**Background**

Children from three years like fire trucks, and they like to build. We want a radio-controlled ladder fire truck that the child screws together, drives, and takes apart again. Parents say that turning many screws by hand tires small children, so the kit must also offer a powered screwdriver. The handset is designed alongside the truck and can be shaped to suit it.

**Goals**

- The child handles 20 to 30 pieces and needs one screwdriver tip.
- The truck drives forward and back by 2.4 GHz radio at 0.2 to 0.5 m/s. It need not steer.
- The turret turns all the way round with the ladder raised.
- The ladder rises through at least 55°, moves under no more than 4 N at its tip, and stays where the child leaves it.
- The basket can stand level at any ladder angle.
- The cab has a roof hatch that opens and stays open.

**Constraints**

- Volume: 100,000 a year.
- Size with the ladder stowed: at most 200 mm long and 110 mm wide, to suit the range's toy garage.
- Mass with cells: at most 400 g.
- Power: AA cells (IEC R6).
- Torque at the wheels and at the screwdriver must be limited to between 0.05 and 0.15 N m.
- The screwdriver bit has a 5 mm square shank and a cross tip for slots 2 mm wide.
- Use: indoors, on hard floors.
- Standards: EN 71 and EN IEC 62115. The battery cover opens only with a tool, and its fastener stays with it.
- Works cost: at most 9 euros without the handset.

We are a toy maker with a toolroom, injection and blow moulding, ultrasonic welding, pad printing, spray painting and assembly lines. Regular suppliers provide die castings, turned and headed parts, pressings, springs, rubber, textiles, circuit boards, motors, fasteners and packaging.

**Design reasoning**

**One motor for two jobs**

The kit needs a motor to drive the truck and another to drive screws. Two motors, two battery bays and two gear trains do not sit well with 9 euros. I therefore put motor, cells, receiver and gears into one closed module. It slides into the truck from behind, or plugs into the handset and becomes the screwdriver. One socket at its front takes either the truck's drive post or the 5 mm bit.

**Two cells, side by side**

Four AA cells would give more voltage, but two more weigh about 46 g and take the truck from about 360 g to 406 g, over the limit. Two cells give 3 V, enough for a small 130-size motor. End to end they would lengthen the module by about 50 mm and the truck from 175 to 225 mm. So they lie side by side, with the motor above them. The module is 49 mm wide.

**Driving the front, freeing the back**

The module fills the space between the rear wheels, from 8.5 to 44 mm above the floor. A through axle at 24 mm would run straight across it. Each rear wheel therefore turns on its own stub axle in a chassis arm, and the module drives the front axle through a 12:12 bevel pair.

The rear bearings reach 8 mm into the hollow rims. Inboard of the tyres, they would push each wheel out by that much and make the truck 113 mm wide. As laid out it is 97 mm over the wheel screws' heads.

**Gearing and the slipping clutch**

The motor runs at 12,000 rpm unloaded on 48 mm wheels. Four stages of 27:9 teeth give 81:1, or 148 rpm and 0.37 m/s. Three stages would give 1.1 m/s, and five only 0.12 m/s. Equal stages also let two of the compound gears be the same moulding.

A spring of about 13 N presses two toothed faces together. Their 30° flanks work at a mean radius of 5.2 mm. Greased, with a friction of 0.1, they alone would slip at 13 N × 5.2 mm × tan(30° + 6°), about 0.05 N m. The coupling's keys rub as it slides back, and its spring pushes harder, which makes it about 0.06 N m. Dry, with a friction of 0.2, it should reach about 0.09 N m. The clutch comes before the socket in the drive, so it protects both fingers at the wheels and screws under the bit.

The first and last spur meshes, the clutch faces and the bevels pair PA6 with acetal. The two middle meshes run acetal on acetal, which is the price of the shared gear.

**Screws for small hands**

Eleven grey polypropylene screws hold what the child builds. Their thread is 8 mm across with a pitch of 2.5 mm, and every head has the same 2 mm cross. Full nut threads would need unscrewing cores in the moulds. Instead, each nut has three short ridges, stepped round the bore, which straight cores can form. Where no core can reach, in the cab and turret, a small nut bush is cemented in.

With the chassis, the module and the ladder closed at the factory by steel screws, the child handles 14 larger pieces and 11 screws.

**A ladder that holds however the screw is tightened**

Clamping the ladder with its pivot screw would hold any angle, but only as well as the child tightens it. A pawl that clicks between ribs on the hub, every 14°, would let the ladder settle up to 7° from where the child leaves it. I therefore press a sprung acetal shoe in the turret against a smooth hub.

The spring's 24 N or so rubs at the hub's radius of 10.3 mm and again at the pivot screw's 4 mm. With a friction of 0.2 that holds 24 N × 0.2 × 14.3 mm, about 0.07 N m, and with only 0.1 still 0.034 N m. Ladder and basket need 0.03 N m at most, when they lie level. Over the 91 mm to the basket's pivot, the ladder then moves under about 0.4 N downwards and 1.1 N upwards; a tight pivot screw adds drag from the cheeks.

The turret turns on a spigot, with a wave washer for friction. A rubber pad between the ladder's halves rubs on the basket's lug, so the basket stays where it is set. The hatch needs no friction at rest: fully open, at 63°, it is past centre and leans on its stop.

**Mouldings, and what they ask**

At 100,000 a year moulds pay, and nearly everything is injection moulded.

- **Body, chassis and module:** ABS with walls mostly 1.6 to 1.8 mm and 1° of draft. The chassis parts at axle height and the module's shells part above it, so their shaft bearings are open slots or half-rounds.
- **Ladder:** two ABS halves drawn sideways, with the rungs meeting at the seam.
- **Running parts:** acetal and PA6, with gates kept off running faces.
- **Tyres:** TPE, stretched onto the rims and keyed. All four wheels use the same rim, tyre and screw.
- **Beacon lenses:** tinted polycarbonate.
- **Metal:** the front axle and spindle pin are cold headed and knurled. The battery contacts are stamped from steel and nickel plated, with coil springs to press the cells.

**Bought parts**

Motor, slide switch, cells, gear pin, shims, wave washer, seventeen tapping screws, and a threaded insert with a captive M2 screw for the battery lid. The receiver is a circuit board, drawn without its electronics.

**Order of assembly**

1. Press the pinion on the motor. Push the contacts up into the lower module shell, lay in gears, motor and board, solder, grease and close. Fit cells and lid.
2. Press the bevel gear and wheel sleeves on the front axle. Lay it and the stub axles in the lower chassis shell, and close the chassis.
3. Build up the wheels, cab, hatch, deck with turret, and ladder.
4. The child screws on cab, rear body, wheels and hatch, snaps on the deck, then adds ladder, basket and side ladders.
5. The module goes in last, since it has been driving the screws.

**Check against the brief**

- **Pieces and tool:** met, 25 pieces of 20 to 30 and one cross.
- **Speed:** 0.37 m/s unloaded; under load to be tested.
- **Radio and screwdriver:** open; the receiver's electronics and the handset's seat for the module aren't in the model yet.
- **Turret:** met, a full circle with the ladder raised.
- **Ladder travel:** met, 63° against 55°.
- **Force at the tip:** about 1.1 N of 4 N from the shoe and the weight by estimate; to be tested. The cheeks' drag under a hand-tight screw has to be worked out, and a spacer added if the sum passes 4 N.
- **Ladder stays where left:** met by estimate, at any angle. The shoe holds about 0.07 N m, and ladder and basket need 0.03 N m; to be tested.
- **Basket level:** met. The ladder stands from 5° below level, when turned aside, to 69° above it. The basket can tip 32° up and 91° down from the ladder's line.
- **Hatch:** met at rest, fully open, once the ladder is raised or turned off it; below about 56° it falls shut. The 7° past centre can't hold it when the truck brakes above 0.12 g, so it needs a catch.
- **Size:** met, 175 × 97 mm of 200 × 110 mm.
- **Mass:** about 360 g of 400 g by estimate; the receiver's electronics have still to be weighed.
- **Cells:** met, two AA.
- **Torque limit:** 0.06 to 0.09 N m by estimate; to be tested greased and dry.
- **Bit:** met, the socket is 5.2 mm across flats.
- **Standards:** to be tested. The battery lid needs a screwdriver and keeps its screw. The play screws are small parts, so the pack needs the under-three warning.
- **Cost:** not costed; to be priced against 9 euros before release. The shared motor, repeated parts and straight-cored nuts serve it.

**Weak spots**

- The battery lid's boss clears the floor by only 2.1 mm, so a thick rug will catch it.
- With the module in, a truck pushed by hand drags its front wheels.
- The rear tyres clear the chassis arms' screw lugs by about 1.5 mm, and tyre stretch and play use up much of that. The rest must be measured, and the lugs moved if they rub.
- The deck's sloping catches let go under a hard pull, because the screws beneath must stay within reach.
- Until the pivot screw is in, the shoe's spring lifts the ladder's hub 0.8 mm out of line, about 0.3 mm more than the screw's play allows, so the child presses the ladder down, with up to 24 N, while the pivot screw goes in. This stays open: the hub's bore needs a tapered mouth, so that the screw itself brings the hub into line.
- Pressed down at its front edge, the basket takes a low ladder down before it tips, so the child holds the ladder while levelling the basket.

design.py (build123d, millimetres) builds the pieces and their assembly, and ends with product, the parts list, where each made piece names the folder of its shop programs. Part 1 of 3:

FILE: design.py
"""Take-apart radio-controlled ladder truck: x across, y forward from the rear axle, z up."""
from functools import cache
from math import acos, cos, degrees, pi, radians, sin, sqrt, tan

from build123d import *


# Mouldings. Pairs are (from, to); corners are (u, v) or (u, v, radius).
DRAFT, FINE = 1, 0.5  # degrees, on walls and on ribs and bores
WALL, THIN, RIB, PLAY = 1.8, 1.6, 1.4, 0.2
GATE_SINK = 0.6  # a gate lies so far clear of a face that runs or seats, which leaves room for its vestige
SIDES = (-1, 1)

# Play screws: length, threaded length, head diameter, head height
THREAD_D, THREAD_ROOT, PITCH, SCREW_CORE, SCREW_HOLE = 8, 6, 2.5, 3.6, 8.4  # thread
SHORT_SCREW, BASKET_SCREW = (10, 10, 14, 4.2), (19.5, 7.5, 11, 3)
HATCH_SCREW, PIVOT_SCREW = (10, 10, 17.6, 7.6), (34, 7.5, 17.6, 7.6)
HEAD_AF, FLANGE_T, HEAD_DOME, CROSS_W = 12, 2, 1.6, 2
DRAWN = 0.03  # a tight screw sinks so far into its seat
SHOULDER_D, SHOULDER_L = 10.4, 2.6  # the hatch swings on its screws' shoulders
NUT_D, NUT_DEPTH, NUT_SPAN = 12, 2.2, (-2.9, 0.5)
NUT_ARC, SLEEVE_ARC = 110, 85  # about one turn in three ridges, good for 0.6 N m; more turns need unscrewing cores
BUSH_D, BUSH_Z, GLUE = 10.6, (-3, 1.2), 0.05  # nuts that are cemented in where no core can reach
TAP_D, TAP_L, TAP_HEAD, PILOT, TAP_HOLE, BOSS_D, WELL_D = 2.6, 8, 4.9, 2.1, 2.9, 5.4, 5.6  # steel screws

# Wheels
WHEEL_D, TYRE_W, TRACK, WHEELBASE = 48, 21, 76, 81
AXLE_Z = WHEEL_D / 2
TREAD = [(23.3, 2.4), (22.1, 6.2), (19.2, 10)]  # radius and half width along the carcass
BLOCK = [(22, 3.2), (23.9, 3.2), (22.7, 7), (22, 7.3), (20.2, 9.3), (19.4, 9.3)]
BLOCKS, BLOCK_W, TYRE_WALL = 12, 4.6, 2
RIM_D, BARREL_D, DISH_D, DISH_DEPTH, RIM_FLANGE, LUGS = 32, 30, 25, 4, 1.2, 6
STRETCH, KEYS, KEY_W = 1, 4, 2.4  # the tyre is 3 % under its rim's size, and keyed between two flanges
WHEEL_PHASES = (5, 2, 20, 15)
SLEEVE_AF, SLEEVE_L, SLEEVE_HUB, SOCKET_L = 12, 18.2, 8, 7
AXLE_D, AXLE_END_D, AXLE_L, AXLE_COLLAR, KNURL_BITE = 4, 3, 65, (6, 1), 0.08  # the front axle
STUB_D, STUB_FLANGE, STUB_L, STUB_CORE = 14.2, (16.6, 1.4), 16.1, 10.6  # the rear wheels' hubs
STUB_FLAT = STUB_FLANGE[0] / 2 - GATE_SINK  # a flat on the flange takes the gate
SEAT = TYRE_W / 2 - DISH_DEPTH
SLEEVE_X = TRACK / 2 + SEAT - THIN

# Drive module
BOX_X, BOX_Y, BOX_Z, SEAM_Z, BOX_CHAMFER = 24.5, (-27.3, 67), (8.5, 44), 30, 3.6
NOSE_X, NOSE_Y, NOSE_LEAD, BILGE_Y, SWITCH_RECESS_Y = 22.4, 46.8, 1, 6, 29
BOX_TOP = [(-27.3, 37.6), (-26, 40.3), (-22.5, BOX_Z[1])]
BOX_HEEL, BOX_BILGE = [(-21.5, BOX_Z[0]), (-27.4, 15.5)], [(20.8, BOX_Z[0]), (BOX_X, 14)]
BOARD_SCREWS, NOSE_SCREWS = [(-16, -14), (16, -14), (-16, 24)], [(-15, 59), (15, 59)]
BOX_SCREWS = BOARD_SCREWS + NOSE_SCREWS
FLOOR_Z, CEILING_Z = BOX_Z[0] + THIN, BOX_Z[1] - THIN
LID_X, LID_Y, LID_Z, LID_LIP, LID_BULGE, LID_STEP = 19.7, (-22.2, 38.6), 5, (-27.6, 19.2), (-26.1, 13.4), 1
LID_NOTCH = (1.7, -23.6, 13.3)  # a notch on each side of the lip: its width, back and top
LID_DOME, LID_SCREW_Y = (11, 6.4), -15.5
LID_SEAT, LID_FLOOR, LID_HOOK_X, LID_HOOK_Y, LID_HOOK_Z, LID_TOE = 4.2, 6.3, 16, 41.6, FLOOR_Z + 0.15, 1.5
CAPTIVE_D, CAPTIVE_L, CAPTIVE_THREAD, CAPTIVE_WAIST, CAPTIVE_HEAD = 2, 8, 3, 1.4, (4, 1.6)  # M2 with a waisted shank
CAPTIVE_HOLE, CAPTIVE_LAND, INSERT_D, INSERT_L = 1.6, 1.2, 3, 4  # the lid's hole is smaller than the thread, and keeps the screw
CELL_D, CELL_L, CELL_X, CELL_Z = 14.3, 50.3, 10.4, 13.8  # IEC R6 (AA)
BAY_X, BAY_Y, BAY_Z, ROOF_Z, BAY_END = 18, (-19, 36.7), 21.1, 22.3, 1.5
DIVIDER_X, DIVIDER_YS = 3, (-3, 12, 27)  # fins that keep the cells apart
STRIP_T, CONTACT_W, CONTACT_Z, TAG_W, TAG_Z, BRIDGE_TAG_X = 0.3, 10, 8.8, 3, 31.5, -11.5
BUTTON_D, BUTTON_H = 2.2, 0.8  # it meets a cell's plus, or centres the spring at its minus
CELL_SPRING_D, CELL_SPRING_WIRE, CELL_SPRING_FREE = 5, 0.5, 7  # 5 to 7.5 N on cells of 49.5 to 50.5
CELL_SPRING_L = BAY_Y[1] - BAY_Y[0] - 2 * STRIP_T - BUTTON_H - CELL_L
BOARD_T = 1.2
BOARD = [(-22, -23, 2), (21, -23, 2), (21, 4, 1), (-8, 4, 1), (-8, 43, 1), (-22, 43, 1)]
SWITCH_AT, TAG_SLOT, LEAD_HOLE = (-18.2, 36), (TAG_W + 0.4, 0.8), 0.9
TAG_PADS = [(s * CELL_X, BAY_Y[0] + STRIP_T / 2) for s in SIDES] + [(BRIDGE_TAG_X, BAY_Y[1] - STRIP_T / 2)]
SWITCH_PINS, SWITCH_LEGS, SWITCH_MID, SWITCH_TRAVEL = (-2, 0, 2), (-4.1, 4.1), 2.2, 2

# Gear train, 3 x 3 x 3 x 3 = 81 : 1; the unloaded motor's 12000 rpm give 0.37 m/s
MODULE, PINION_T, WHEEL_T, SHIFT, BACKLASH = 0.6, 9, 27, 0.4, 0.05
CENTRES = MODULE * (PINION_T + WHEEL_T) / 2
PIN_D, PIN_L, PIN_Y, LEDGE_Y = 2, 18, 36.3, 38.1
GEAR_Y, STAGE, GEAR_W, GEAR_L, FINAL_L, PINION_L = 38.3, 2.8, 2, 5.5, 8.1, 4
GATE_X, GATE_POCKET_D = 4.8, 2.4  # a pocket in each compound gear's back takes the gate, outside the pinion that bears there
MOTOR_D, MOTOR_FLATS, MOTOR_L, MOTOR_BOSS, MOTOR_END, MOTOR_TAB_X = 20.1, 15.1, 25, 6.1, 10, 6.6  # 130-size can
MOTOR_Y, MOTOR_ANGLE, SHAFT_L, CRADLE_YS = 34.5, 115, 6, (17, 29)  # the pinion is pressed flush with the shaft's end
MOTOR_AT = (CENTRES * (1 + cos(radians(MOTOR_ANGLE))), MOTOR_Y, AXLE_Z + CENTRES * sin(radians(MOTOR_ANGLE)))
MOTOR_PADS = [(MOTOR_AT[0] + s * MOTOR_TAB_X, 1.5) for s in SIDES]
CLUTCH_Y, CLUTCH_W, CLUTCH_WEB, COLLAR_D, COLLAR_T, SPINDLE_PIN_L = 47.3, 4.5, 2, 4, 0.6, 23
COUPLING_Y, CLUTCH_FLOAT = CLUTCH_Y + CLUTCH_W, 0.3
DOGS, DOG_H, DOG_BASE, DOG_TOP, DOG_R = 6, 0.9, 3.9, 0.8, (4.2, 6.2)  # 30 degree flanks: slips at 0.06 N m greased and 0.09 dry
COUPLING_D, COUPLING_T, COUPLING_L, SPLINE_D, SPLINE_W, SPLINE_R = 13, 2.8, 6, 4.8, 1.8, 3.7
SPRING_D, SPRING_WIRE, SPRING_L, SPRING_FREE = 12.2, 0.9, 9, 17.5
SPINDLE_D, SPINDLE_L, SPLINE_L, SQUARE, SQUARE_L = 10, 15, 7.6, 5, 5.6
STAR_MOUTH, STAR_LEAD, POST_LEAD, LEAD_ANGLE = 7.6, 2.5, 1.7, 30  # the points that turn post and socket into line
BEVEL_T, BEVEL_D, BEVEL_Z, JOURNAL_D = 12, 13, (-4.4, -6.9, -8), 7.2  # toe, heel and back from the apex
BEVEL_HUB, BEVEL_NOSE, BEVEL_CORE = 3, 5.6, 3.2

# Chassis
CHASSIS_Y, CHASSIS_Z, PLATFORM_Y, NUT_Z = (47, 117), (6.6, 46), -22, 55
CHASSIS_ROOM = (BOX_Z[0] - 0.15, BOX_Z[1] + 0.15)
FORK_X, FORK_Y, HOUSING_D = 26.6, -10, 19.4  # two arms beside the module carry the rear wheels
FORK_HEEL = [(FORK_Y - 1, 21.2), (-5, 14), (5, 14), (12, CHASSIS_Z[0])]
LUG_SCREW, SWITCH_WINDOW = (29.6, 27.5), ((30.5, 44), 38)  # the screw's lug stands clear of the tread of the stretched rear tyre
BULKHEAD_YS = (BOX_Y[1] + PLAY, WHEELBASE + BEVEL_Z[2] - THIN)
CHASSIS_SCREWS = [(x, y) for x in (-16, 16) for y in (74.5, 96)]
SPINE_X, SPINE_Y, SPINE_Z = 12.7, (-20, 66), 53  # two ribs stiffen the platform
BODY_NUT_YS, CAB_NUT_Y, BODY_WELL_D = (-12.5, 28), 109, 15
LATCH_X, LATCH_Y, LATCH_BARB, LATCH_TIP, LATCH_T = 5, 51, 1.3, 44.5, 1.5

# Rear body
BODY_X, BODY_Y, BODY_Z, LEDGE_Z, UPPER_Y = 32, (-38, 46.2), (42.5, 64.5), (55, 57.5), -35
ARCH = [(-19, 42), (-12, 50.8, 3), (12, 50.8, 3), (19, 42)]
NOTCH = [(-28.3, 42), (-25.4, 44.5, 1), (25.4, 44.5, 1), (28.3, 42)]
PLATE = [(-13, 44), (-8.4, 50.3, 1), (8.4, 50.3, 1), (13, 44)]
BEAD, BEAD_H, RECESS_X, RECESS_Y = 0.8, 1.5, 7.1, -28

# Cab
CAB_X, CAB_Z, CAB_EDGE, HINGE_Y, HINGE_Z = 28.3, (42, 95.5), 4.5, 54.5, 89
CABIN = [(47.2, 40), (48.1, CAB_Z[1], 6.5), (88, CAB_Z[1], 6), (101.5, 64, 3), (131.5, 62, 9), (132.5, 40)]
GUARD, GUARD_X, GUARD_EDGE, GUARD_ARCH = [(46.8, 38), (47.2, 61.5, 13), (106, 61.5, 21), (115, 38)], 38.4, 8, 54
DOOR, DOOR_X, DOOR_EDGE = [(46.3, 40), (46.9, 73.5, 5), (75, 73.5, 8), (76, 40)], 33.4, 3.5
DOOR_RIB_YS, DOOR_RIB_Z = (58, 64, 70), 68
SIDE_WINDOW, WINDOW_FRAME = [(74, 69, 2), (92.5, 69, 1.5), (83.5, 90, 2), (74, 90, 2)], 1.3
WINDSCREEN = [(-22, 70, 3), (22, 70, 3), (21.5, 90, 3), (-21.5, 90, 3)]
ROOF_HOLE, CAB_LIP = (20, (60, 79)), (10, 42)
GRILLE_XS, LAMP_X, GRILLE_Z, BONNET_Z = (-10, -5, 0, 5, 10), 18.5, 53, 61.3
BUMPER_X, BUMPER_Y, BUMPER_Z, BUMPER_SCREW = 35, (118, 136), 29, (16, 124)

# Hatch, from its hinge
EAR_X, EAR_T, EAR_R, BAR_R, BAR_END = 27.7, 2.2, 9.5, 7.8, 150
TONGUE_Z, HATCH_X, HATCH_L, HATCH_SKIRT = (6.75, 8.4), 27.2, 33, CAB_Z[1] - HINGE_Z
LIGHT_Y, LIGHT_X, LIGHT_W, LIGHT_Z, SIREN_X, SIREN_Z = 19, 21.5, 11.6, 11.2, 6.2, 18
TONGUE_X, HATCH_FOOT = 24.5, (21.6, 26)
LENS_L, LENS_W, LENS_H, LENS_R, LENS_WALL = 13.8, 9.4, 6.2, 4.4, 1.2

# Deck
DECK_X, DECK_Y, DECK_Z, LIP_X, LIP_Z = 30.3, (-35, 44), 69, 31.3, 67.5
RAIL_X, RAIL_Z, STEPS = (22.1, 24.3), 82.5, [(-26, 73.5), (-21.5, 77.5)]
TURRET_Y, TURRET_Z, PEDESTAL_D = -12.5, 81, 43.4
REST, REST_X, GUSSET_YS, GROOVE_YS = [(7, 76), (18, 90, 3), (43.2, 90, 3), (43.5, 76)], 15.2, (21, 41), (24, 29, 34, 39)
BRACKET_YS, BRACKET_W, BRACKET_X, BRACKET_Z = (-22, 37), 3.4, 29.7, 81.2
HOOKS, HOOK_W, HOOK_T, HOOK_BARB = [(13.5, TURRET_Y, TURRET_Z), (18, 31, STEPS[1][1])], 6, 1.5, 0.9
STEP_LADDER, STEP_LADDER_AT, STILE, STEP_PITCH, STEP_RUNGS = (75, 10.2, 3), (24.5, 4), 2.4, 10.8, 7
DETENT_H = 0.7  # a rib on the rail clicks into the ladder's back, which bows over it with about 3 N
STILE_LEAD = (3.8, 1.7)  # the bevel that finds the front bracket

# Turret, from its underside
TURRET_D, TURRET_H, PIVOT_H, CHEEK_X, CHEEK_BOSS = 37.4, 8.7, 24.5, (10.1, 16.2), (17.5, 16.6)
TOWER, TURRET_TOP, SILL_Z, REBATE_Z = [(-11.3, 8), (-10.9, 35, 8), (10.9, 35, 8), (11.3, 8)], 11.6, 16, 32.2
CHEEK_RIB_YS, CHEEK_BOSS_D = (-4.6, 4.6), 14
WASHER_D, WASHER_T, WASHER_H, WAVES = (15.3, 18.6), 0.25, 1.5, 3  # wave washer, 1.9 high when free: 11 N as fitted
SHIM_D, SHIM_T = (15, 21), 0.5  # DIN 988, one on each side of it
SPIGOT_D, SPIGOT_L, RETAINER_T = 14.8, WALL + WASHER_H + 2 * SHIM_T, 2.8
STOP_Y, POCKET_Y, POCKET_Z = 7, -9.8, 11.4  # the wall that stops the ladder's tooth, and its pocket
SPIGOT_BORE, SPIGOT_ROOF, RETAINER_KEY = SPIGOT_D - 2 * RIB, POCKET_Z - 1.7, 2
SHOE_D, SHOE_X, SHOE_Y, SHOE_TRAVEL = 11.5, (3.1, 5.4), 1.5, (-0.8, 0.8)  # its two feet rub on the ladder's hub, which holds 0.07 N m
BRAKE_SPRING_D, BRAKE_SPRING_WIRE, BRAKE_SPRING_FREE = 8.8, 0.9, 21  # five working coils: 24 N as fitted

# Ladder, from its pivot
LADDER_L, LADDER_X, LADDER_POSE, HUB_D, LADDER_Z = 91, 10, 13.3, 20.6, (-7.5, 9.7)
LADDER_TIP = [(92, LADDER_Z[0], 6), (98.5, -3, 5), (98.5, 4.2, 5), (84.5, LADDER_Z[1], 3)]
RUNG_Y, RUNG_PITCH, RUNGS, RUNG_T, TREAD_Z = 10.6, 8.7, 9, 2.2, 6
TRUSS_Y, TRUSS_PITCH, TRUSS_BAYS, TRUSS_Z = 19, 12.6, 5, (-4.6, 6)
RAIL_LUG, LIFT, STOP_X = (5.8, 9.3), (-7, 56), 2.7
STOP_TOOTH = [(STOP_Y, -7), (STOP_Y, -10.7), (4.4, -12), (2.3, -9.3)]  # as it lies at the stop
LADDER_SCREWS, LADDER_SEAT, LUG_X, LUG_D = [(30, -0.7), (66, -0.7)], 2.4, 5.5, 12
END_RUNG = [(-8, 4.8), (-7, 4.8), (-3.5, 6.3), (-1, 6.3), (-1, 8, 0.6), (-3.2, 8, 0.6), (-3.4, 7.5), (-8, 6.4)]  # from the tip; its web
ROOM_X, FRICTION_D, BEAM_END = LADDER_X - 2.4, 13, LADDER_L - 7.5
PAD_W, PAD_NOSE, PAD_FOOT, PAD_SQUEEZE = 5, 4.5, (8, 2), 0.8  # rubber that bears on the basket's lug with about 7 N: 0.03 N m
PAD_Y = BEAM_END - RIB - PAD_FOOT[1] - 0.1

# Basket, from its pivot
BASKET_X, BASKET_Y, BASKET_Z, BASKET_R, BAND_X, BAND_END = 26.5, (11, 50), (-8, 28.5), 6, 28.6, 21.5
BAND_FOOT = 1  # the radius of the band's lower edge
BASKET_NOTCHES = [(9.5, 15.5, 17), (9, 19, 23.5)]  # half width at the foot and at the rim, and the foot's height
EAR_STOP = [(1.9, 5), (3.4, 7.4)]  # the face of each ear that meets the end rung
BASKET_EAR_X, BASKET_EAR_Z = (2.9, 4.9), 5
BASKET_RIB_YS, BASKET_RIB_XS, BASKET_RIB_Z = (20, 28, 36, 43), (-15.5, -5, 5, 15.5), 19.5

SIDE, FRONT = Plane.YZ, Plane((0, 0, 0), (-1, 0, 0), (0, 1, 0))  # sketch planes that face +x and +y


# ---- Features

def cut(shapes):
    add(shapes, mode=Mode.SUBTRACT)


def both(shape):
    return [shape, shape.mirror(Plane.YZ)]


def around(middle, width):
    return middle - width / 2, middle + width / 2


def polar(radius, angle):
    return radius * cos(radians(angle)), radius * sin(radians(angle))


def outline(corners, inset=0):
    with BuildSketch() as sketch:
        Polygon(*[corner[:2] for corner in corners], align=None)
        for u, v, radius in (corner for corner in corners if corner[2:]):
            fillet(sketch.vertices().sort_by_distance((u, v, 0))[0], radius)
        if inset:
            offset(amount=-inset, kind=Kind.INTERSECTION)
    return sketch.face()


def hexagon(across):
    return [polar(across / 2 / cos(radians(30)), angle) for angle in range(0, 360, 60)]


def sector(radii, start, end):
    line = Edge.make_line(*[polar(radius, start) for radius in radii])
    return Face.revolve(line, end - start, Axis.Z)


def prism(shape, span, taper=FINE, on=Plane.XY):
    """A face, or corners, extruded over span; it narrows towards the span's end."""
    face = shape if isinstance(shape, Face) else outline(shape)
    solid = Solid.extrude(Pos(Z=span[0]) * face, (0, 0, span[1] - span[0]))
    if taper:
        neutral = Plane((0, 0, span[0]), z_dir=(0, 0, span[1] - span[0]))
        solid = solid.draft(solid.faces() - solid.faces().filter_by(Plane.XY), neutral, taper)
    return on.location * solid


def block(xs, ys, zs, r=0, taper=FINE):
    """A drafted box; one number for xs or ys is a half width."""
    (x0, x1), (y0, y1) = (v if isinstance(v, tuple) else (-v, v) for v in (xs, ys))
    return prism([(x, y, r)[:3 if r else 2] for x, y in ((x0, y0), (x1, y0), (x1, y1), (x0, y1))], zs, taper)


def post(d, span, at=(0, 0), taper=FINE, on=Plane.XY):
    return prism(Pos(*at) * Face(Wire.make_circle(d / 2)), span, taper, on)


def turned(corners):
    return Solid.revolve(Plane.XZ * outline(corners), 360, Axis.Z)


def blunt(solid, radius, end=-1, axis=Axis.Z):
    return solid.fillet(radius, solid.faces().sort_by(axis)[end].edges())


def hump(profile, half, edge, inset=0):
    """A side profile drawn across the truck, with drafted, round-edged sides; with inset, the room inside it."""
    foot = min(corner[1] for corner in profile) - 1
    solid = prism(outline(profile, inset), (-60, 60), 0, SIDE)
    solid = (solid & block(half - inset, 200, (foot, foot + 70), taper=DRAFT)).solid()
    sides = [face for face in solid.faces() if abs(face.normal_at().X) > 0.9]
    return solid.fillet(edge - inset, [e for face in sides for e in face.edges().sort_by(Axis.Z)[1:]])


def helix(radii, slack, turns):
    """Part of a right-hand thread's groove, less slack on each flank."""
    half = [0.45 + (r - THREAD_ROOT / 2) * tan(radians(30)) - slack for r in radii]
    section = outline([(radii[0], -half[0]), (radii[1], -half[1]), (radii[1], half[1]), (radii[0], half[0])])
    return Solid.sweep(Plane.XZ * section, Edge.make_helix(PITCH, PITCH * turns, radii[0]), is_frenet=True)


RIDGES = [Pos(Z=-k * PITCH / 3) * Rot(Z=-120 * k) for k in range(3)]


def nut_ridges(arc=NUT_ARC):
    """A nut that straight cores can form; its first ridge lies at +x on z = 0."""
    ridge = Pos(Z=-PITCH * arc / 720) * Rot(Z=-arc / 2) * helix((THREAD_ROOT / 2 + 0.15, SCREW_HOLE / 2 + 0.3), 0.13, arc / 360)
    return [(place * ridge).solid() & block(6, 6, NUT_SPAN, taper=0) for place in RIDGES]


def screwed(nut, grip):
    """The place of a play screw whose head bears grip above that nut, turned until its flank is tight."""
    return nut * Pos(Z=grip) * Rot(Z=360 * (grip - 0.16) / PITCH)


def half_tooth(teeth, shift, radius):
    """Half the angle of a 20 degree involute tooth at a radius given in modules."""
    involute = lambda a: tan(a) - a
    rolled = acos(min(1, teeth / 2 * cos(radians(20)) / radius))
    return degrees((pi / 2 + 2 * shift * tan(radians(20)) - BACKLASH / MODULE) / teeth + involute(radians(20)) - involute(rolled))


def toothed(teeth, flank):
    """A gear's face from four (radius, half angle) places on a flank, root to tip."""
    edges = []
    for k in range(teeth):
        rise, fall, after = ([polar(r, 360 * j / teeth + s * a) for r, a in flank] for j, s in ((k, -1), (k, 1), (k + 1, -1)))
        edges += [Edge.make_three_point_arc(*side[1:]) for side in (rise, fall)]
        edges += [Edge.make_line(*ends) for ends in (rise[:2], (rise[3], fall[3]), fall[:2], (fall[0], after[0]))]
    return Face(Wire(edges))


def spur(teeth, span):
    shift = SHIFT if teeth == PINION_T else -SHIFT
    root, tip = teeth / 2 + shift - 1.25, teeth / 2 + shift + (0.95 if teeth == PINION_T else 1)
    start = max(teeth / 2 * cos(radians(20)), root + 0.3)
    flank = [(MODULE * r, half_tooth(teeth, shift, max(r, start))) for r in (root, start, (start + tip) / 2, tip)]
    if teeth == WHEEL_T:  # its teeth widen at the root
        flank[0] = (flank[0][0], flank[0][1] + degrees(0.2 / root))
    return prism(toothed(teeth, flank), span, 0)

@cache
def mitre():
    """A straight bevel gear of 45 degrees with its apex at the origin."""
    back_cone = BEVEL_T * sqrt(2)
    flank = []
    for height in (-1.3, -0.5, 0.25, 1):
        radius, depth = (BEVEL_T / 2 + s * height * cos(pi / 4) for s in (1, -1))
        flank.append((radius / depth, (half_tooth(back_cone, -0.1, back_cone / 2 + height)) / cos(pi / 4)))
    teeth = Solid.make_loft([Pos(Z=z) * toothed(BEVEL_T, [(-z * r, a) for r, a in flank]).outer_wire() for z in BEVEL_Z[:2]], ruled=True)
    return (teeth & post(BEVEL_D - 0.1, (0, BEVEL_Z[2]), taper=0)) + post(BEVEL_D, BEVEL_Z[1:], taper=0)

def dogs(slack=0):
    section = [(-DOG_BASE / 2 - slack, 0), (DOG_BASE / 2 + slack, 0), (DOG_TOP / 2, DOG_H + slack), (-DOG_TOP / 2, DOG_H + slack)]
    dog = prism(section, (DOG_R[0] - 4 * slack, DOG_R[1] + 10 * slack), 0, SIDE)
    return [Rot(Z=360 * k / DOGS) * dog for k in range(DOGS)]


def spline(span, slack=0):
    """Three square keys, on which the coupling slides under load."""
    key = block((0, SPLINE_R + slack), SPLINE_W / 2 + slack, span)
    return [post(SPLINE_D + 2 * slack, span)] + [Rot(Z=120 * k + 180 / DOGS) * key for k in range(3)]


def slot(d, zs, at, span, on):
    """An open bearing: round on a centre at height zs[0], and widening towards zs[1]."""
    way = 1 if zs[1] > zs[0] else -1
    flare = d / 2 + abs(zs[1] - zs[0]) * tan(radians(DRAFT))
    with BuildSketch() as sketch:
        with BuildLine():
            Polyline((at - d / 2, zs[0]), (at - flare, zs[1]), (at + flare, zs[1]), (at + d / 2, zs[0]))
            ThreePointArc((at - d / 2, zs[0]), (at, zs[0] - way * d / 2), (at + d / 2, zs[0]))
        make_face()
    return prism(sketch.face(), span, 0, on)


def screw_bosses(places, outside, floor, top):
    """Tall bosses for the steel screws, cored out from both ends."""
    add([post(BOSS_D + PLAY, (floor - 1, top), at) for at in places])
    cut([hole for at in places for hole in (post(PILOT, (top, top - TAP_L), at), post(TAP_HOLE, (outside, top - TAP_L - RIB), at))])


def screw_wells(places, seam, top):
    """Wells that sink the heads of the steel screws down to the seam."""
    add([post(WELL_D + 2 * RIB + 0.4, (top - 1, seam), at) for at in places])
    cut([post(WELL_D + 0.4, (top, seam + THIN), at) for at in places] + [post(TAP_HOLE, (seam, top), at, 0) for at in places])


# ---- Play screws and wheels

def play_screw(length, threaded, head_d, head_h, flanged=False):
    crown, depth = (HEAD_AF + 2 if flanged else head_d) / 2, min(head_h - 0.6, 4.5)
    with BuildPart() as screw:
        add(turned([(0, 0), (THREAD_D / 2, 0), (THREAD_D / 2, 0.6 - length), (THREAD_D / 2 - 0.6, -length), (0, -length)]))
        groove = helix((THREAD_ROOT / 2, THREAD_D / 2 + 0.1), 0, 1)
        first = int((length - threaded) / PITCH) + 2
        for k in range(first, int(length / PITCH) + 3):
            cut(Pos(Z=-k * PITCH) * groove)
        with BuildSketch(Plane.XZ):
            with BuildLine():
                dome = TangentArc((0, head_h), (crown - 0.1, head_h - HEAD_DOME), tangent=(1, 0))
                Polyline(dome @ 1, (crown, 0), (0, 0), dome @ 0)
            make_face()
        revolve(axis=Axis.Z)
        if flanged:
            cut(post(head_d, (0, head_h), taper=0) - prism(hexagon(HEAD_AF), (0, head_h), DRAFT))
            add(blunt(post(head_d, (0, FLANGE_T), taper=DRAFT), 0.5))
        arm = prism([(-crown + 0.6, head_h), (-1.8, head_h - depth), (1.8, head_h - depth), (crown - 0.6, head_h)], (-2, 2), 0, SIDE)
        with PolarLocations(0, 2, 30, 180):
            cut(arm & block(CROSS_W / 2, 9, (head_h, 0), taper=2))
        cut(post(SCREW_CORE, (-length, head_h - depth - THIN)))
    return screw.part


def make_short_screw():
    return play_screw(*SHORT_SCREW)


def make_basket_screw():
    return play_screw(*BASKET_SCREW)


def make_hatch_screw():
    with BuildPart() as screw:
        add(play_screw(*HATCH_SCREW, flanged=True))
        add(post(SHOULDER_D, (0, -SHOULDER_L), taper=0) - post(THREAD_ROOT - 1, (0, -SHOULDER_L), taper=0))
    return screw.part


def make_pivot_screw():
    return play_screw(*PIVOT_SCREW, flanged=True)


def make_nut_bush():
    with BuildPart() as bush:
        add(post(BUSH_D, BUSH_Z, taper=DRAFT))
        cut(post(SCREW_HOLE, BUSH_Z, taper=0))
        add(nut_ridges())
    return bush.part


def carcass(inset=0):
    """Half of the tyre's solid body; with inset, of the room inside it."""
    with BuildSketch(Plane.XZ) as section:
        with BuildLine():
            shoulder = ThreePointArc(*[(r - inset, z * (1 - inset / 10)) for r, z in TREAD])
            wall = TYRE_W / 2 - inset * 1.25
            band = [(TREAD[0][0] - inset, 0)] if inset else [(WHEEL_D / 2, 0), (WHEEL_D / 2 - 0.1, 2.1)]
            lip = [] if inset else [(18.2, 10), (17.8, wall)]
            Polyline(shoulder @ 1, *lip, (0, wall), (0, 0), *band, shoulder @ 0)
        make_face()
    return Solid.revolve(section.sketch.face(), 360, Axis.Z)


def tyre_keys(slack=0):
    key = block((BARREL_D / 2 - 1, RIM_D / 2 - 0.4 + slack), KEY_W / 2 + slack, around(0, TYRE_W - 2 * RIM_FLANGE), taper=0)
    return [Rot(Z=360 * k / KEYS) * key for k in range(KEYS)]


def make_tyre():
    lug = prism(BLOCK, around(0, BLOCK_W), 0, Plane.XZ)
    with BuildPart() as tyre:
        with Locations(Rot(), Rot(180, 0, 180 / BLOCKS)):
            add(carcass())
            with PolarLocations(0, BLOCKS):
                add(lug)
        with Locations(Rot(), Rot(X=180)):
            cut(carcass(TYRE_WALL))
            cut([post(RIM_D - STRETCH, (TYRE_W / 2 - RIM_FLANGE, TYRE_W), taper=0), post(RIM_D + PLAY, (TYRE_W / 2, TYRE_W / 2 - PLAY), taper=10)])
        cut([post(BARREL_D - STRETCH, around(0, TYRE_W), taper=0), *tyre_keys(0.05)])
    return tyre.part


def make_rim():
    face, back = TYRE_W / 2, SEAT - THIN
    with BuildPart() as rim:
        add([post(RIM_D, (s * (face - RIM_FLANGE), s * face), taper=0) for s in SIDES])
        add([post(BARREL_D, (face, -face), taper=0), *tyre_keys()])
        cut(post(BARREL_D - 2 * THIN, (-face, back), taper=DRAFT))
        cut(turned([(0, SEAT), (DISH_D / 2 - 0.8, SEAT, 1), (DISH_D / 2, face), (0, face)]))
        with PolarLocations(0, LUGS):
            add(blunt(block((DISH_D / 2 - 2.2, DISH_D / 2 + 1), 2.3, (SEAT - 1, face - 1), 1, 8), 0.4))
        add(post(SLEEVE_AF + 5, (back, back - SOCKET_L), taper=DRAFT))
        cut(prism(hexagon(SLEEVE_AF + PLAY), (back - SOCKET_L, back)))
        cut(post(SCREW_HOLE, (back, SEAT), taper=0))
    return rim.part


def sleeve_windows():
    """Openings in the sleeve's back, through which the core reaches the nut's ridges."""
    window = sector((2.85, SCREW_HOLE / 2 + 0.2), -SLEEVE_ARC / 2 - 4, SLEEVE_ARC / 2 + 4)
    return [place * prism(window, (-SLEEVE_L - place.position.Z, -NUT_DEPTH)) for place in RIDGES]


def make_sleeve():
    with BuildPart() as sleeve:
        add(prism(hexagon(SLEEVE_AF + 0.15), (0.6 - SLEEVE_L, 0)))
        add(post(BOSS_D, (-SLEEVE_L, SLEEVE_HUB - SLEEVE_L), taper=0))  # thrust face
        cut(post(SCREW_HOLE + 0.05, (0, SLEEVE_HUB - SLEEVE_L)))
        cut(sleeve_windows())
        cut(post(AXLE_END_D - KNURL_BITE, (-SLEEVE_L, 0), taper=0))
        with Locations((0, 0, -NUT_DEPTH)):
            add(nut_ridges(SLEEVE_ARC))
    return sleeve.part


def make_stub_axle():
    """A rear wheel's hub; its flange runs in a groove between the chassis halves."""
    (flange_d, flange_t), shoulder = STUB_FLANGE, -SOCKET_L - PLAY
    with BuildPart() as stub:
        add([prism(hexagon(SLEEVE_AF), (shoulder, 0)), post(STUB_D + 0.05, (-STUB_L, shoulder)), post(flange_d, (-STUB_L, flange_t - STUB_L), taper=0)])
        cut([post(SCREW_HOLE, (-STUB_L, 0), taper=0), post(STUB_CORE, (-STUB_L, shoulder - THIN))])
        cut(block((STUB_FLAT, flange_d), flange_d, (-STUB_L, shoulder), taper=0))
        with Locations((0, 0, -NUT_DEPTH)):
            add(nut_ridges())
    return stub.part


def rod(d, length):
    with BuildPart() as pin:
        add(post(d, (0, length), taper=0))
        chamfer(pin.edges().filter_by(GeomType.CIRCLE), d / 10)
    return pin.part


def axle_profile():
    """The sleeves are pressed against its two shoulders, and the bevel gear against its collar."""
    end, r, shoulder, toe = AXLE_END_D / 2, AXLE_D / 2, SLEEVE_X - SLEEVE_L, BEVEL_Z[0]
    upper = [(r, shoulder), (end, shoulder), (end, AXLE_L / 2 - 0.3), (end - 0.3, AXLE_L / 2), (0, AXLE_L / 2)]
    collar = [(r, toe), (AXLE_COLLAR[0] / 2, toe), (AXLE_COLLAR[0] / 2, toe + AXLE_COLLAR[1]), (r, toe + AXLE_COLLAR[1])]
    return [(u, -v) for u, v in reversed(upper)] + collar + upper


def make_axle():
    # Knurled at both ends and under the bevel gear; drawn plain
    with BuildPart() as axle:
        add(turned(axle_profile()))
    return axle.part


# ---- Drive module

def box_plan(inset=0, left_step=NOSE_Y):
    (rear, front), c = BOX_Y, BOX_CHAMFER
    left, right = ([(s * (BOX_X - c), rear), (s * BOX_X, rear + c), (s * BOX_X, y - 2), (s * NOSE_X, y), (s * NOSE_X, front, 2.5)]
                   for s, y in zip(SIDES, (left_step, NOSE_Y)))
    return outline(right + left[::-1], inset)


def motor_can(span, slack=0):
    with BuildSketch() as can:
        Circle(MOTOR_D / 2 + slack)
        Rectangle(2 * MOTOR_D, MOTOR_FLATS + 2 * slack, mode=Mode.INTERSECT)
    return prism(can.face(), span, 0)


MOTOR = Pos(MOTOR_AT) * Rot(X=-90)
CRADLE_X = around(MOTOR_AT[0], MOTOR_D + 3)
FINAL_END = GEAR_Y + 2 * STAGE + FINAL_L


def battery_bay():
    """The room for the cells, with a divider between them and a T-slot at the ends for each contact."""
    zs, (rear, front) = (BOX_Z[0], BAY_Z), BAY_Y
    slots = []
    for xs, back, way in [(around(s * CELL_X, CONTACT_W + PLAY), rear, 1) for s in SIDES] + [(around(0, 2 * CELL_X + CONTACT_W + PLAY), front, -1)]:
        slots.append(block(xs, tuple(sorted((back - way * 0.11, back + way * (STRIP_T + 0.15)))), zs))
        slots.append(block((xs[0] + 1, xs[1] - 1), tuple(sorted((back + way * 0.1, back + way * 3))), zs))
    bay = block(BAY_X, (rear + BAY_END, front - BAY_END), zs, 1)
    divider = [block(DIVIDER_X, (rear - 2, LID_SCREW_Y + DIVIDER_X), zs[::-1], 2), block(RIB / 2, (LID_SCREW_Y, DIVIDER_YS[-1]), zs[::-1]),
               *[block(DIVIDER_X, around(y, RIB), zs[::-1]) for y in DIVIDER_YS]]
    return (bay - divider).fuse(*slots).clean()


def lid_recess():
    (y, z), foot = LID_LIP, BOX_Z[0]
    slope = [(LID_Y[0] + WALL, foot), (LID_BULGE[0] + WALL, LID_BULGE[1]), (y + WALL, z + PLAY), (y - 5, z + PLAY), (y - 5, foot)]
    return prism(slope, (-30, 30), 0, SIDE) & block(LID_X + 0.3, 40, (foot, z + 1))


def spindle_bearing():
    return slot(SPINDLE_D + PLAY, (AXLE_Z, SEAM_Z), 0, around(BOX_Y[1], 6), FRONT)


def switch_notch():
    return block((-BOX_X - 1, THIN + 0.5 - NOSE_X), around(SWITCH_AT[1], 5.2), (SEAM_Z, SEAM_Z + 3.5), taper=2)


def make_module_base():
    foot, (rear, front) = BOX_Z[0], BOX_Y
    heel = [(rear - 1, foot), *BOX_HEEL, (rear - 1, BOX_HEEL[1][1])]
    inner_heel = [(rear, foot), (BAY_Y[0], foot), (BAY_Y[0], 13), (BAY_Y[0] - 3.4, 13), (LID_LIP[0] + 2.8, 20.6), (rear, 20.6)]
    with BuildPart() as shell:
        add(prism(box_plan(), (SEAM_Z, foot), DRAFT))
        bilge = prism([*BOX_BILGE, (BOX_X, foot)], (rear - 3, front), 0, FRONT) & block(30, (rear - 3, BILGE_Y), (foot, SEAM_Z), taper=DRAFT)
        lead = [(front - NOSE_LEAD - 0.4, foot), (front, foot), (front, foot + NOSE_LEAD + 0.4)]
        cut([prism(heel, (-30, 30), 0, SIDE), prism(lead, (-30, 30), 0, SIDE), *both(bilge)])
        cut(prism(box_plan(THIN), (SEAM_Z, FLOOR_Z), DRAFT) - prism(inner_heel, (-30, 30), 0, SIDE) - both(Pos(RIB, THIN, 0.9) * bilge))
        add(block(BAY_X + RIB, (BAY_Y[0] - RIB, BAY_Y[1] + RIB), (FLOOR_Z - 1, ROOF_Z), 1))
        add(block(CRADLE_X, (MOTOR_Y - 0.05, PIN_Y - 0.15), (ROOF_Z - 1, SEAM_Z)))  # the motor's face and the pins' ends bear here
        add(block((-2.5, CENTRES + 2.5), (MOTOR_Y, LEDGE_Y + 0.1), (FLOOR_Z - 1, AXLE_Z + PIN_D / 2)))
        add(block(around(CENTRES, 4.2), (FINAL_END + 0.1, PIN_Y + PIN_L + 1.2), (FLOOR_Z - 1, AXLE_Z + PIN_D / 2)))
        for x, end in ((0, LEDGE_Y + 1), (CENTRES, PIN_Y + PIN_L + 0.1)):
            cut(slot(PIN_D + 0.1, (AXLE_Z, AXLE_Z + PIN_D), -x, (PIN_Y - 0.1, end), FRONT))
        add([block(CRADLE_X, around(y, RIB), (ROOF_Z - 1, SEAM_Z)) for y in CRADLE_YS])
        cut(MOTOR * motor_can((-MOTOR_L, -1), 0.05))
        add(block(around(MOTOR_AT[0], 8), around(MOTOR_AT[1] - MOTOR_L - 0.8, RIB), (ROOF_Z - 1, MOTOR_AT[2] - MOTOR_END / 2 - PLAY)))
        add([post(BOSS_D, (ROOF_Z - 1, SEAM_Z - BOARD_T), at) for at in BOARD_SCREWS])
        cut([post(PILOT, (SEAM_Z - BOARD_T, ROOF_Z), at) for at in BOARD_SCREWS])
        screw_bosses(NOSE_SCREWS, foot, FLOOR_Z, SEAM_Z)
        cut(battery_bay())
        cut(lid_recess())
        cut(both(block((LID_X, LID_X + LID_NOTCH[0]), (rear - 1, LID_NOTCH[1]), (foot, LID_NOTCH[2]))))
        cut(post(INSERT_D, (foot, BAY_Z), (0, LID_SCREW_Y)))
        cut([block(around(x, TAG_W + 0.6), (y - STRIP_T / 2, y + 1.1) if y < 0 else (y - 1.1, y + STRIP_T / 2), (BAY_Z - 1, ROOF_Z), taper=0) for x, y in TAG_PADS])
        cut(both(block(around(LID_HOOK_X, 4.6), (LID_HOOK_Y - THIN - LID_TOE - PLAY, LID_HOOK_Y + 0.1), (foot, FLOOR_Z), taper=0)))
        cut(block(LATCH_X + 0.3, (LATCH_Y - 3.5, LATCH_Y + 0.15), (foot, FLOOR_Z), taper=0))
        cut(spindle_bearing())
    return shell.part


def make_module_cover():
    top, (rear, front) = BOX_Z[1], BOX_Y
    brow = [(rear - 1, BOX_TOP[0][1]), *BOX_TOP, (rear - 1, top)]
    under_brow = [(rear, 35), (rear + 1, 35.5), (BOX_TOP[2][0] + 1, CEILING_Z), (rear, CEILING_Z)]
    hang = CEILING_Z + 1
    with BuildPart() as shell:
        add([prism(box_plan(0, SWITCH_RECESS_Y), (SEAM_Z, top), DRAFT), prism(box_plan(), (SEAM_Z, SEAM_Z + 1.2), DRAFT)])
        cut(prism(brow, (-30, 30), 0, SIDE))
        cut(prism(box_plan(THIN, SWITCH_RECESS_Y), (SEAM_Z, CEILING_Z), DRAFT) - prism(under_brow, (-30, 30), 0, SIDE))
        screw_wells(BOX_SCREWS, SEAM_Z, top)
        add([block(CRADLE_X, around(y, RIB), (hang, MOTOR_AT[2] + 2)) for y in CRADLE_YS])
        cut(MOTOR * motor_can((-MOTOR_L, -1), 0.05))
        add(block(CRADLE_X, (MOTOR_Y - 0.05, PIN_Y - 0.2), (hang, SEAM_Z)))
        cut(slot(MOTOR_BOSS + 0.1, (MOTOR_AT[2], SEAM_Z - 1), -MOTOR_AT[0], (MOTOR_Y - 1, PIN_Y), FRONT))
        on_pin = AXLE_Z + PIN_D / 2 + 0.05  # three posts keep the pins down
        for xs, end in (((-1.5, 1.5), GEAR_Y + STAGE - 0.05), ((CENTRES - 0.7, CENTRES + 2), LEDGE_Y + 0.1)):
            add([block(xs, (PIN_Y + 0.1, end), (hang, on_pin)), block(xs, around(PIN_Y, 2), (hang, SEAM_Z))])
        add(block(around(CENTRES - 0.5, 3), (FINAL_END + 0.1, PIN_Y + PIN_L), (hang, on_pin)))
        add(block(SPINDLE_D / 2, (front - THIN, front), (SEAM_Z, AXLE_Z + SPINDLE_D / 2 + 0.1), taper=0))
        cut(switch_notch())
    return shell.part


def make_battery_lid():
    (rear, front), rim, (lip_y, lip_z) = LID_Y, BOX_Z[0], LID_LIP
    (bulge_y, bulge_z), at, y = LID_BULGE, (0, LID_SCREW_Y), LID_HOOK_Y
    lip = [(rear, rim), (bulge_y, bulge_z, 8), (lip_y, lip_z - 0.7), (lip_y + 0.3, lip_z, 0.3), (lip_y + THIN, lip_z), (bulge_y + THIN, bulge_z, 6.4), (rear + WALL, rim)]
    hook = [(front - 1.2, rim), (front - 1.2, rim - THIN), (y, rim - THIN), (y, LID_HOOK_Z), (y + LID_TOE, LID_HOOK_Z), (y + LID_TOE, LID_HOOK_Z + 1),
            (y - THIN, LID_HOOK_Z + 1.3), (y - THIN, rim)]
    with BuildPart() as lid:
        with BuildSketch(Plane((0, LID_SCREW_Y, LID_Z + 3.4))):
            Ellipse(*LID_DOME)
            split(bisect_by=Plane.XZ)
        revolve(axis=Axis((0, LID_SCREW_Y, LID_Z + 3.4), (1, 0, 0)))
        split(bisect_by=Plane.XY.offset(rim - 0.5), keep=Keep.BOTTOM)
        tray = block(LID_X, (rear + LID_STEP, front), (rim, LID_Z), taper=22)
        add(tray.fillet(1.5, tray.edges() - tray.faces().sort_by(Axis.Z)[-1].edges()))
        cut(block(LID_X - WALL, (rear + LID_STEP + WALL, front - THIN), (rim, LID_FLOOR), taper=15))
        add(prism(lip, (-30, 30), 0, SIDE) & block(LID_X, 40, (rim, lip_z + 1)))
        add(block(LID_X - 0.4, (rear, rear + LID_STEP + 1), (rim, rim - 1), taper=22))
        add(both(prism(hook, around(LID_HOOK_X, 4), 0, SIDE)))
        add(post(BOSS_D - 0.4, (LID_FLOOR, rim), at))  # bears on the insert; the undone thread parks in it
        cut([post(CAPTIVE_HEAD[0] + 0.6, (0, LID_SEAT), at, 0), post(CAPTIVE_HOLE, (0, rim), at, 0), post(CAPTIVE_D + 0.4, (rim, LID_SEAT + CAPTIVE_LAND), at)])
    return lid.part


END_CONTACT, BRIDGE_CONTACT = (CONTACT_W / 2, [0], 0), (CELL_X + CONTACT_W / 2, [-CELL_X, CELL_X], -BRIDGE_TAG_X)  # half width, and x of buttons and tag


def contact_outline(half, tag):
    right, left = ([(s * half, CONTACT_Z, 0.5), (s * half, BAY_Z, 0.5), (tag + s * TAG_W / 2, BAY_Z, 0.3), (tag + s * TAG_W / 2, TAG_Z, 0.3)] for s in (1, -1))
    return right + left[::-1]

def contact(half, button_xs, tag):
    """A plate in x and z, its back on y = 0, with a button embossed for each cell."""
    r = BUTTON_D / 2
    button = turned([(0, 0), (r + BUTTON_H, 0), (r, BUTTON_H), (0, BUTTON_H)])
    with BuildPart() as plate:
        add(prism(contact_outline(half, tag), (-STRIP_T, 0), 0, Plane.XZ))
        with Locations(*[Pos(x, 0, CELL_Z) * Rot(X=-90) for x in button_xs]):
            add(Pos(Z=STRIP_T) * button)
            cut(button)
    return plate.part


def make_end_contact():
    return contact(*END_CONTACT)


def make_bridge_contact():
    return contact(*BRIDGE_CONTACT)


def coil(d, wire, length):
    # A coil with closed ends; drawn as the room that it takes
    with BuildPart() as spring:
        add(post(d, (0, length), taper=0))
        cut(post(d - 2 * wire, (0, length), taper=0))
    return spring.part

def make_cell_spring():
    return coil(CELL_SPRING_D, CELL_SPRING_WIRE, CELL_SPRING_L)


def make_receiver_board():
    x, y = SWITCH_AT
    holes = [(TAP_HOLE, at) for at in BOARD_SCREWS] + [(LEAD_HOLE, at) for at in MOTOR_PADS]
    holes += [(LEAD_HOLE, (x, y + along)) for along in SWITCH_PINS] + [(1.5, (x, y + along)) for along in SWITCH_LEGS]
    with BuildPart() as board:
        add(prism(BOARD, (0, BOARD_T), 0))
        cut([post(d, (0, BOARD_T), at, 0) for d, at in holes])
        with BuildSketch(), Locations(*TAG_PADS):
            SlotOverall(*TAG_SLOT)
        extrude(amount=BOARD_T, mode=Mode.SUBTRACT)
    return board.part


def make_pinion():
    with BuildPart() as pinion:
        add(spur(PINION_T, (0, PINION_L)))
        cut(post(PIN_D - KNURL_BITE, (0, PINION_L), taper=0))
    return pinion.part


def gate_pocket():
    return post(GATE_POCKET_D, (0, GATE_SINK), (GATE_X, 0), taper=10)


def compound(length):
    with BuildPart() as gear:
        add([spur(WHEEL_T, (0, GEAR_W)), spur(PINION_T, (GEAR_W, length))])
        cut([post(PIN_D + 0.1, (0, length), taper=0), gate_pocket()])
    return gear.part


def make_compound_gear():
    return compound(GEAR_L)


def make_final_gear():
    return compound(FINAL_L)


def clutch_recess():
    span = (0, CLUTCH_W - CLUTCH_WEB)
    return post(COUPLING_D - 2, span) - post(COLLAR_D + 1, span[::-1])


def make_clutch_gear():
    with BuildPart() as gear:
        add(spur(WHEEL_T, (0, CLUTCH_W)))
        with Locations((0, 0, CLUTCH_W)):
            add(dogs())
        cut([post(PIN_D + 0.1, (0, CLUTCH_W), taper=0), clutch_recess()])
    return gear.part


def make_clutch_coupling():
    with BuildPart() as coupling:
        add([post(COUPLING_D, (0, COUPLING_T), taper=0), post(SPINDLE_D, (0, COUPLING_L))])
        cut(dogs(0.05))
        cut(spline((COUPLING_L, 0), PLAY / 2))
    return coupling.part


def star_socket():
    """Two squares; the ridges between their eight corners are pointed at the mouth."""
    square = block(*[SQUARE / 2 + 0.1] * 2, (SPINDLE_L, SPINDLE_L - SQUARE_L - PLAY))
    half = STAR_LEAD * tan(radians(LEAD_ANGLE))
    lead = prism([(-half, SPINDLE_L), (half, SPINDLE_L), (0, SPINDLE_L - STAR_LEAD)], around(0, SPINDLE_D), 0, SIDE) & post(STAR_MOUTH, (SPINDLE_L, 0))
    return [square, Rot(Z=45) * square] + [Rot(Z=45 * k) * lead for k in range(4)]


def make_spindle():
    """Its socket drives the truck, or takes the screwdriver's square bit. Its pin is pressed to the floor of a blind bore."""
    flange = COUPLING_T + SPRING_L
    with BuildPart() as spindle:
        add(spline((SPLINE_L, CLUTCH_FLOAT)))
        add([post(SPINDLE_D, (flange, SPLINE_L)), post(COUPLING_D, (flange, flange + RIB), taper=0), post(SPINDLE_D, (flange, SPINDLE_L), taper=0)])
        cut(star_socket())
        cut(post(PIN_D - KNURL_BITE, (0, PIN_Y + SPINDLE_PIN_L - COUPLING_Y), taper=0))
    return spindle.part


def make_spindle_pin():
    # The collar takes the clutch spring's push. The end in the spindle is knurled; drawn plain
    with BuildPart() as pin:
        add(rod(PIN_D, SPINDLE_PIN_L))
        add(post(COLLAR_D, (CLUTCH_Y - PIN_Y - COLLAR_T, CLUTCH_Y - PIN_Y), taper=0))
    return pin.part


def make_clutch_spring():
    return coil(SPRING_D, SPRING_WIRE, SPRING_L)


# ---- Chassis

def make_input_bevel():
    """Its nose meets the axle, which keeps the module's push off the teeth."""
    neck, nose, half = BOX_Y[1] - WHEELBASE, -AXLE_D / 2 - PLAY / 2, SQUARE / 2
    tip = neck - SQUARE_L
    with BuildPart() as gear:
        add([mitre(), post(JOURNAL_D, (BEVEL_Z[2], neck)), post(BEVEL_NOSE, (BEVEL_Z[0], nose))])
        add([block(half, half, (neck, tip + POST_LEAD), taper=0), block(half, half, (tip + POST_LEAD, tip), taper=LEAD_ANGLE)])
        cut([post(BEVEL_CORE, (nose, neck + THIN)), post(2.2, (neck + THIN, tip + POST_LEAD), taper=0)])
    return gear.part


def make_axle_bevel():
    with BuildPart() as gear:
        add([mitre(), post(JOURNAL_D, (BEVEL_Z[2], BEVEL_Z[2] - BEVEL_HUB), taper=0)])
        cut(post(AXLE_D - KNURL_BITE, (0, BEVEL_Z[2] - BEVEL_HUB), taper=0))
    return gear.part


def chassis_plan(rear):
    half = [(FORK_X, rear), (FORK_X, NOSE_Y - 0.9), (BOX_X, NOSE_Y + 1.2), (BOX_X, CHASSIS_Y[1], 5)]
    return half + [(-x, *rest) for x, *rest in reversed(half)]


def chassis_room(inner):
    return prism(outline(chassis_plan(PLATFORM_Y - 5), THIN + 0.1), (AXLE_Z, inner), DRAFT)


def stub_bearings(end):
    """Half of each rear hub's bearing and of the groove for its flange."""
    (flange_d, flange_t), back = STUB_FLANGE, SLEEVE_X - STUB_L
    room = post(STUB_D + PLAY, (0, SLEEVE_X), (0, AXLE_Z), 0, SIDE) + post(flange_d + 2 * PLAY, (0, back + flange_t + PLAY), (0, AXLE_Z), 0, SIDE)
    return both(room & block((back - 0.3, SLEEVE_X), HOUSING_D, (AXLE_Z, end)))


def fork_lugs(end):
    x, y = LUG_SCREW
    return both(block((FORK_X - 1, x + BOSS_D / 2), around(y, BOSS_D + PLAY), (AXLE_Z, end), 0.5))


def chassis_shell(end, inner):
    """A tray from the axles' height to end, open at the back for the module; a wall takes each bevel gear's thrust."""
    root, thrust = (end + inner) / 2, -BEVEL_Z[2]
    add(prism(chassis_plan(FORK_Y), (AXLE_Z, end), DRAFT))
    cut(chassis_room(inner))
    add([block(half, (y, y + THIN), (root, AXLE_Z)) for half, y in zip((BOX_X - 1, thrust + 1), BULKHEAD_YS)])
    add(block((thrust, thrust + THIN), (BULKHEAD_YS[1], WHEELBASE + BEVEL_D / 2), (root, AXLE_Z)))
    cut([post(JOURNAL_D + PLAY, (BOX_Y[1], WHEELBASE), (0, AXLE_Z), 0, FRONT), post(JOURNAL_D + PLAY, (0, thrust + BEVEL_HUB), (WHEELBASE, AXLE_Z), 0, SIDE)])
    cut(post(AXLE_D + PLAY, (-30, 30), (WHEELBASE, AXLE_Z), 0, SIDE))
    add(both(post(HOUSING_D, (FORK_X - 1, SLEEVE_X), (0, AXLE_Z), 0, SIDE) & block(SLEEVE_X - SOCKET_L - 2 * PLAY, HOUSING_D, (AXLE_Z, end))))
    cut(stub_bearings(end))


def runner_ramps():
    """They lead the module's nose onto the two strips of floor that carry it."""
    (y, foot), floor = FORK_HEEL[-1], CHASSIS_ROOM[0]
    return prism([(y - 2, foot + 0.4), (y + 4, floor), (y - 2, floor)], (-30, 30), 0, SIDE) & chassis_room(foot)


def switch_window():
    return block((-FORK_X - 1, -NOSE_X - 1), SWITCH_WINDOW[0], (AXLE_Z, SWITCH_WINDOW[1]), taper=2)


def make_chassis_base():
    foot, floor = CHASSIS_Z[0], CHASSIS_ROOM[0]
    with BuildPart() as shell:
        chassis_shell(foot, floor)
        cut([prism([*FORK_HEEL, (FORK_Y - 1, foot)], (-30, 30), 0, SIDE), runner_ramps()])
        cut(block(LID_X + 2 * PLAY, (FORK_Y, CHASSIS_Y[0]), (foot, floor), taper=0))
        add(fork_lugs(AXLE_Z - TAP_L - 0.5))
        cut(both(post(PILOT, (AXLE_Z, AXLE_Z - TAP_L + 0.8), LUG_SCREW)))
        cut(block(LATCH_X + 1.2, (LATCH_TIP, BOX_Y[1] - 1), (foot, floor), taper=0))
        arm, barb = foot + LATCH_T, floor + LATCH_BARB
        tab = [(LATCH_TIP, arm - 1.6), (LATCH_TIP, foot - 1.6)]  # it dips, for a fingernail
        add(prism([(BOX_Y[1], foot), (BOX_Y[1], arm), (LATCH_Y, arm), (LATCH_Y, barb), (LATCH_Y - 0.8, barb), (LATCH_Y - 3.6, arm), *tab, (LATCH_Y - 3.6, foot)],
                  (-LATCH_X, LATCH_X), 0, SIDE))
        screw_bosses(CHASSIS_SCREWS, foot, floor, AXLE_Z)
    return shell.part


BODY_NUTS = [Pos(0, y, NUT_Z - NUT_DEPTH) for y in (*BODY_NUT_YS, CAB_NUT_Y)]


def make_chassis_top():
    top, ceiling = CHASSIS_Z[1], CHASSIS_ROOM[1]
    with BuildPart() as shell:
        chassis_shell(top, ceiling)
        add(block(NOSE_X - PLAY, (PLATFORM_Y, FORK_Y + 4), (ceiling, top), 2, 0))
        add(fork_lugs(AXLE_Z + THIN))
        cut([switch_window(), *both(post(TAP_HOLE, (AXLE_Z, AXLE_Z + THIN), LUG_SCREW, 0))])
        add(both(block(around(SPINE_X, THIN), SPINE_Y, (top - 1, SPINE_Z))))
        screw_wells(CHASSIS_SCREWS, AXLE_Z, top)
        with Locations(*CHASSIS_SCREWS):  # rings that centre on the base's bosses
            add(post(BOSS_D + 2 * RIB, (AXLE_Z, AXLE_Z - THIN)) - post(BOSS_D + 0.15, (AXLE_Z - THIN, AXLE_Z)))
        for y in (*BODY_NUT_YS, CAB_NUT_Y):
            add(post(NUT_D + 0.2, (top - 1, NUT_Z), (0, y)))
            cut([post(SCREW_HOLE + 0.2, (ceiling, NUT_Z), (0, y)), post(SCREW_HOLE, (NUT_Z - NUT_DEPTH, NUT_Z), (0, y), 0)])
        with Locations(*BODY_NUTS):
            add(nut_ridges())
    return shell.part


# ---- Body

def body_well(y, form):
    """A well inside that form for a short play screw, down to its nut on the chassis."""
    add(post(BODY_WELL_D + 2 * THIN, (DECK_Z, NUT_Z), (0, y)) & form)
    cut([post(BODY_WELL_D, (DECK_Z, NUT_Z + THIN), (0, y)), post(SCREW_HOLE, (NUT_Z, DECK_Z), (0, y), 0)])


def body_plan(half, rear, r, front=BODY_Y[1]):
    return [(-half, rear, r), (half, rear, r), (half, front), (-half, front)]


def spine_slots(y):
    return both(block(around(SPINE_X, THIN + 1), around(y, 6), (CHASSIS_Z[1] - 1, SPINE_Z + PLAY), taper=DRAFT))
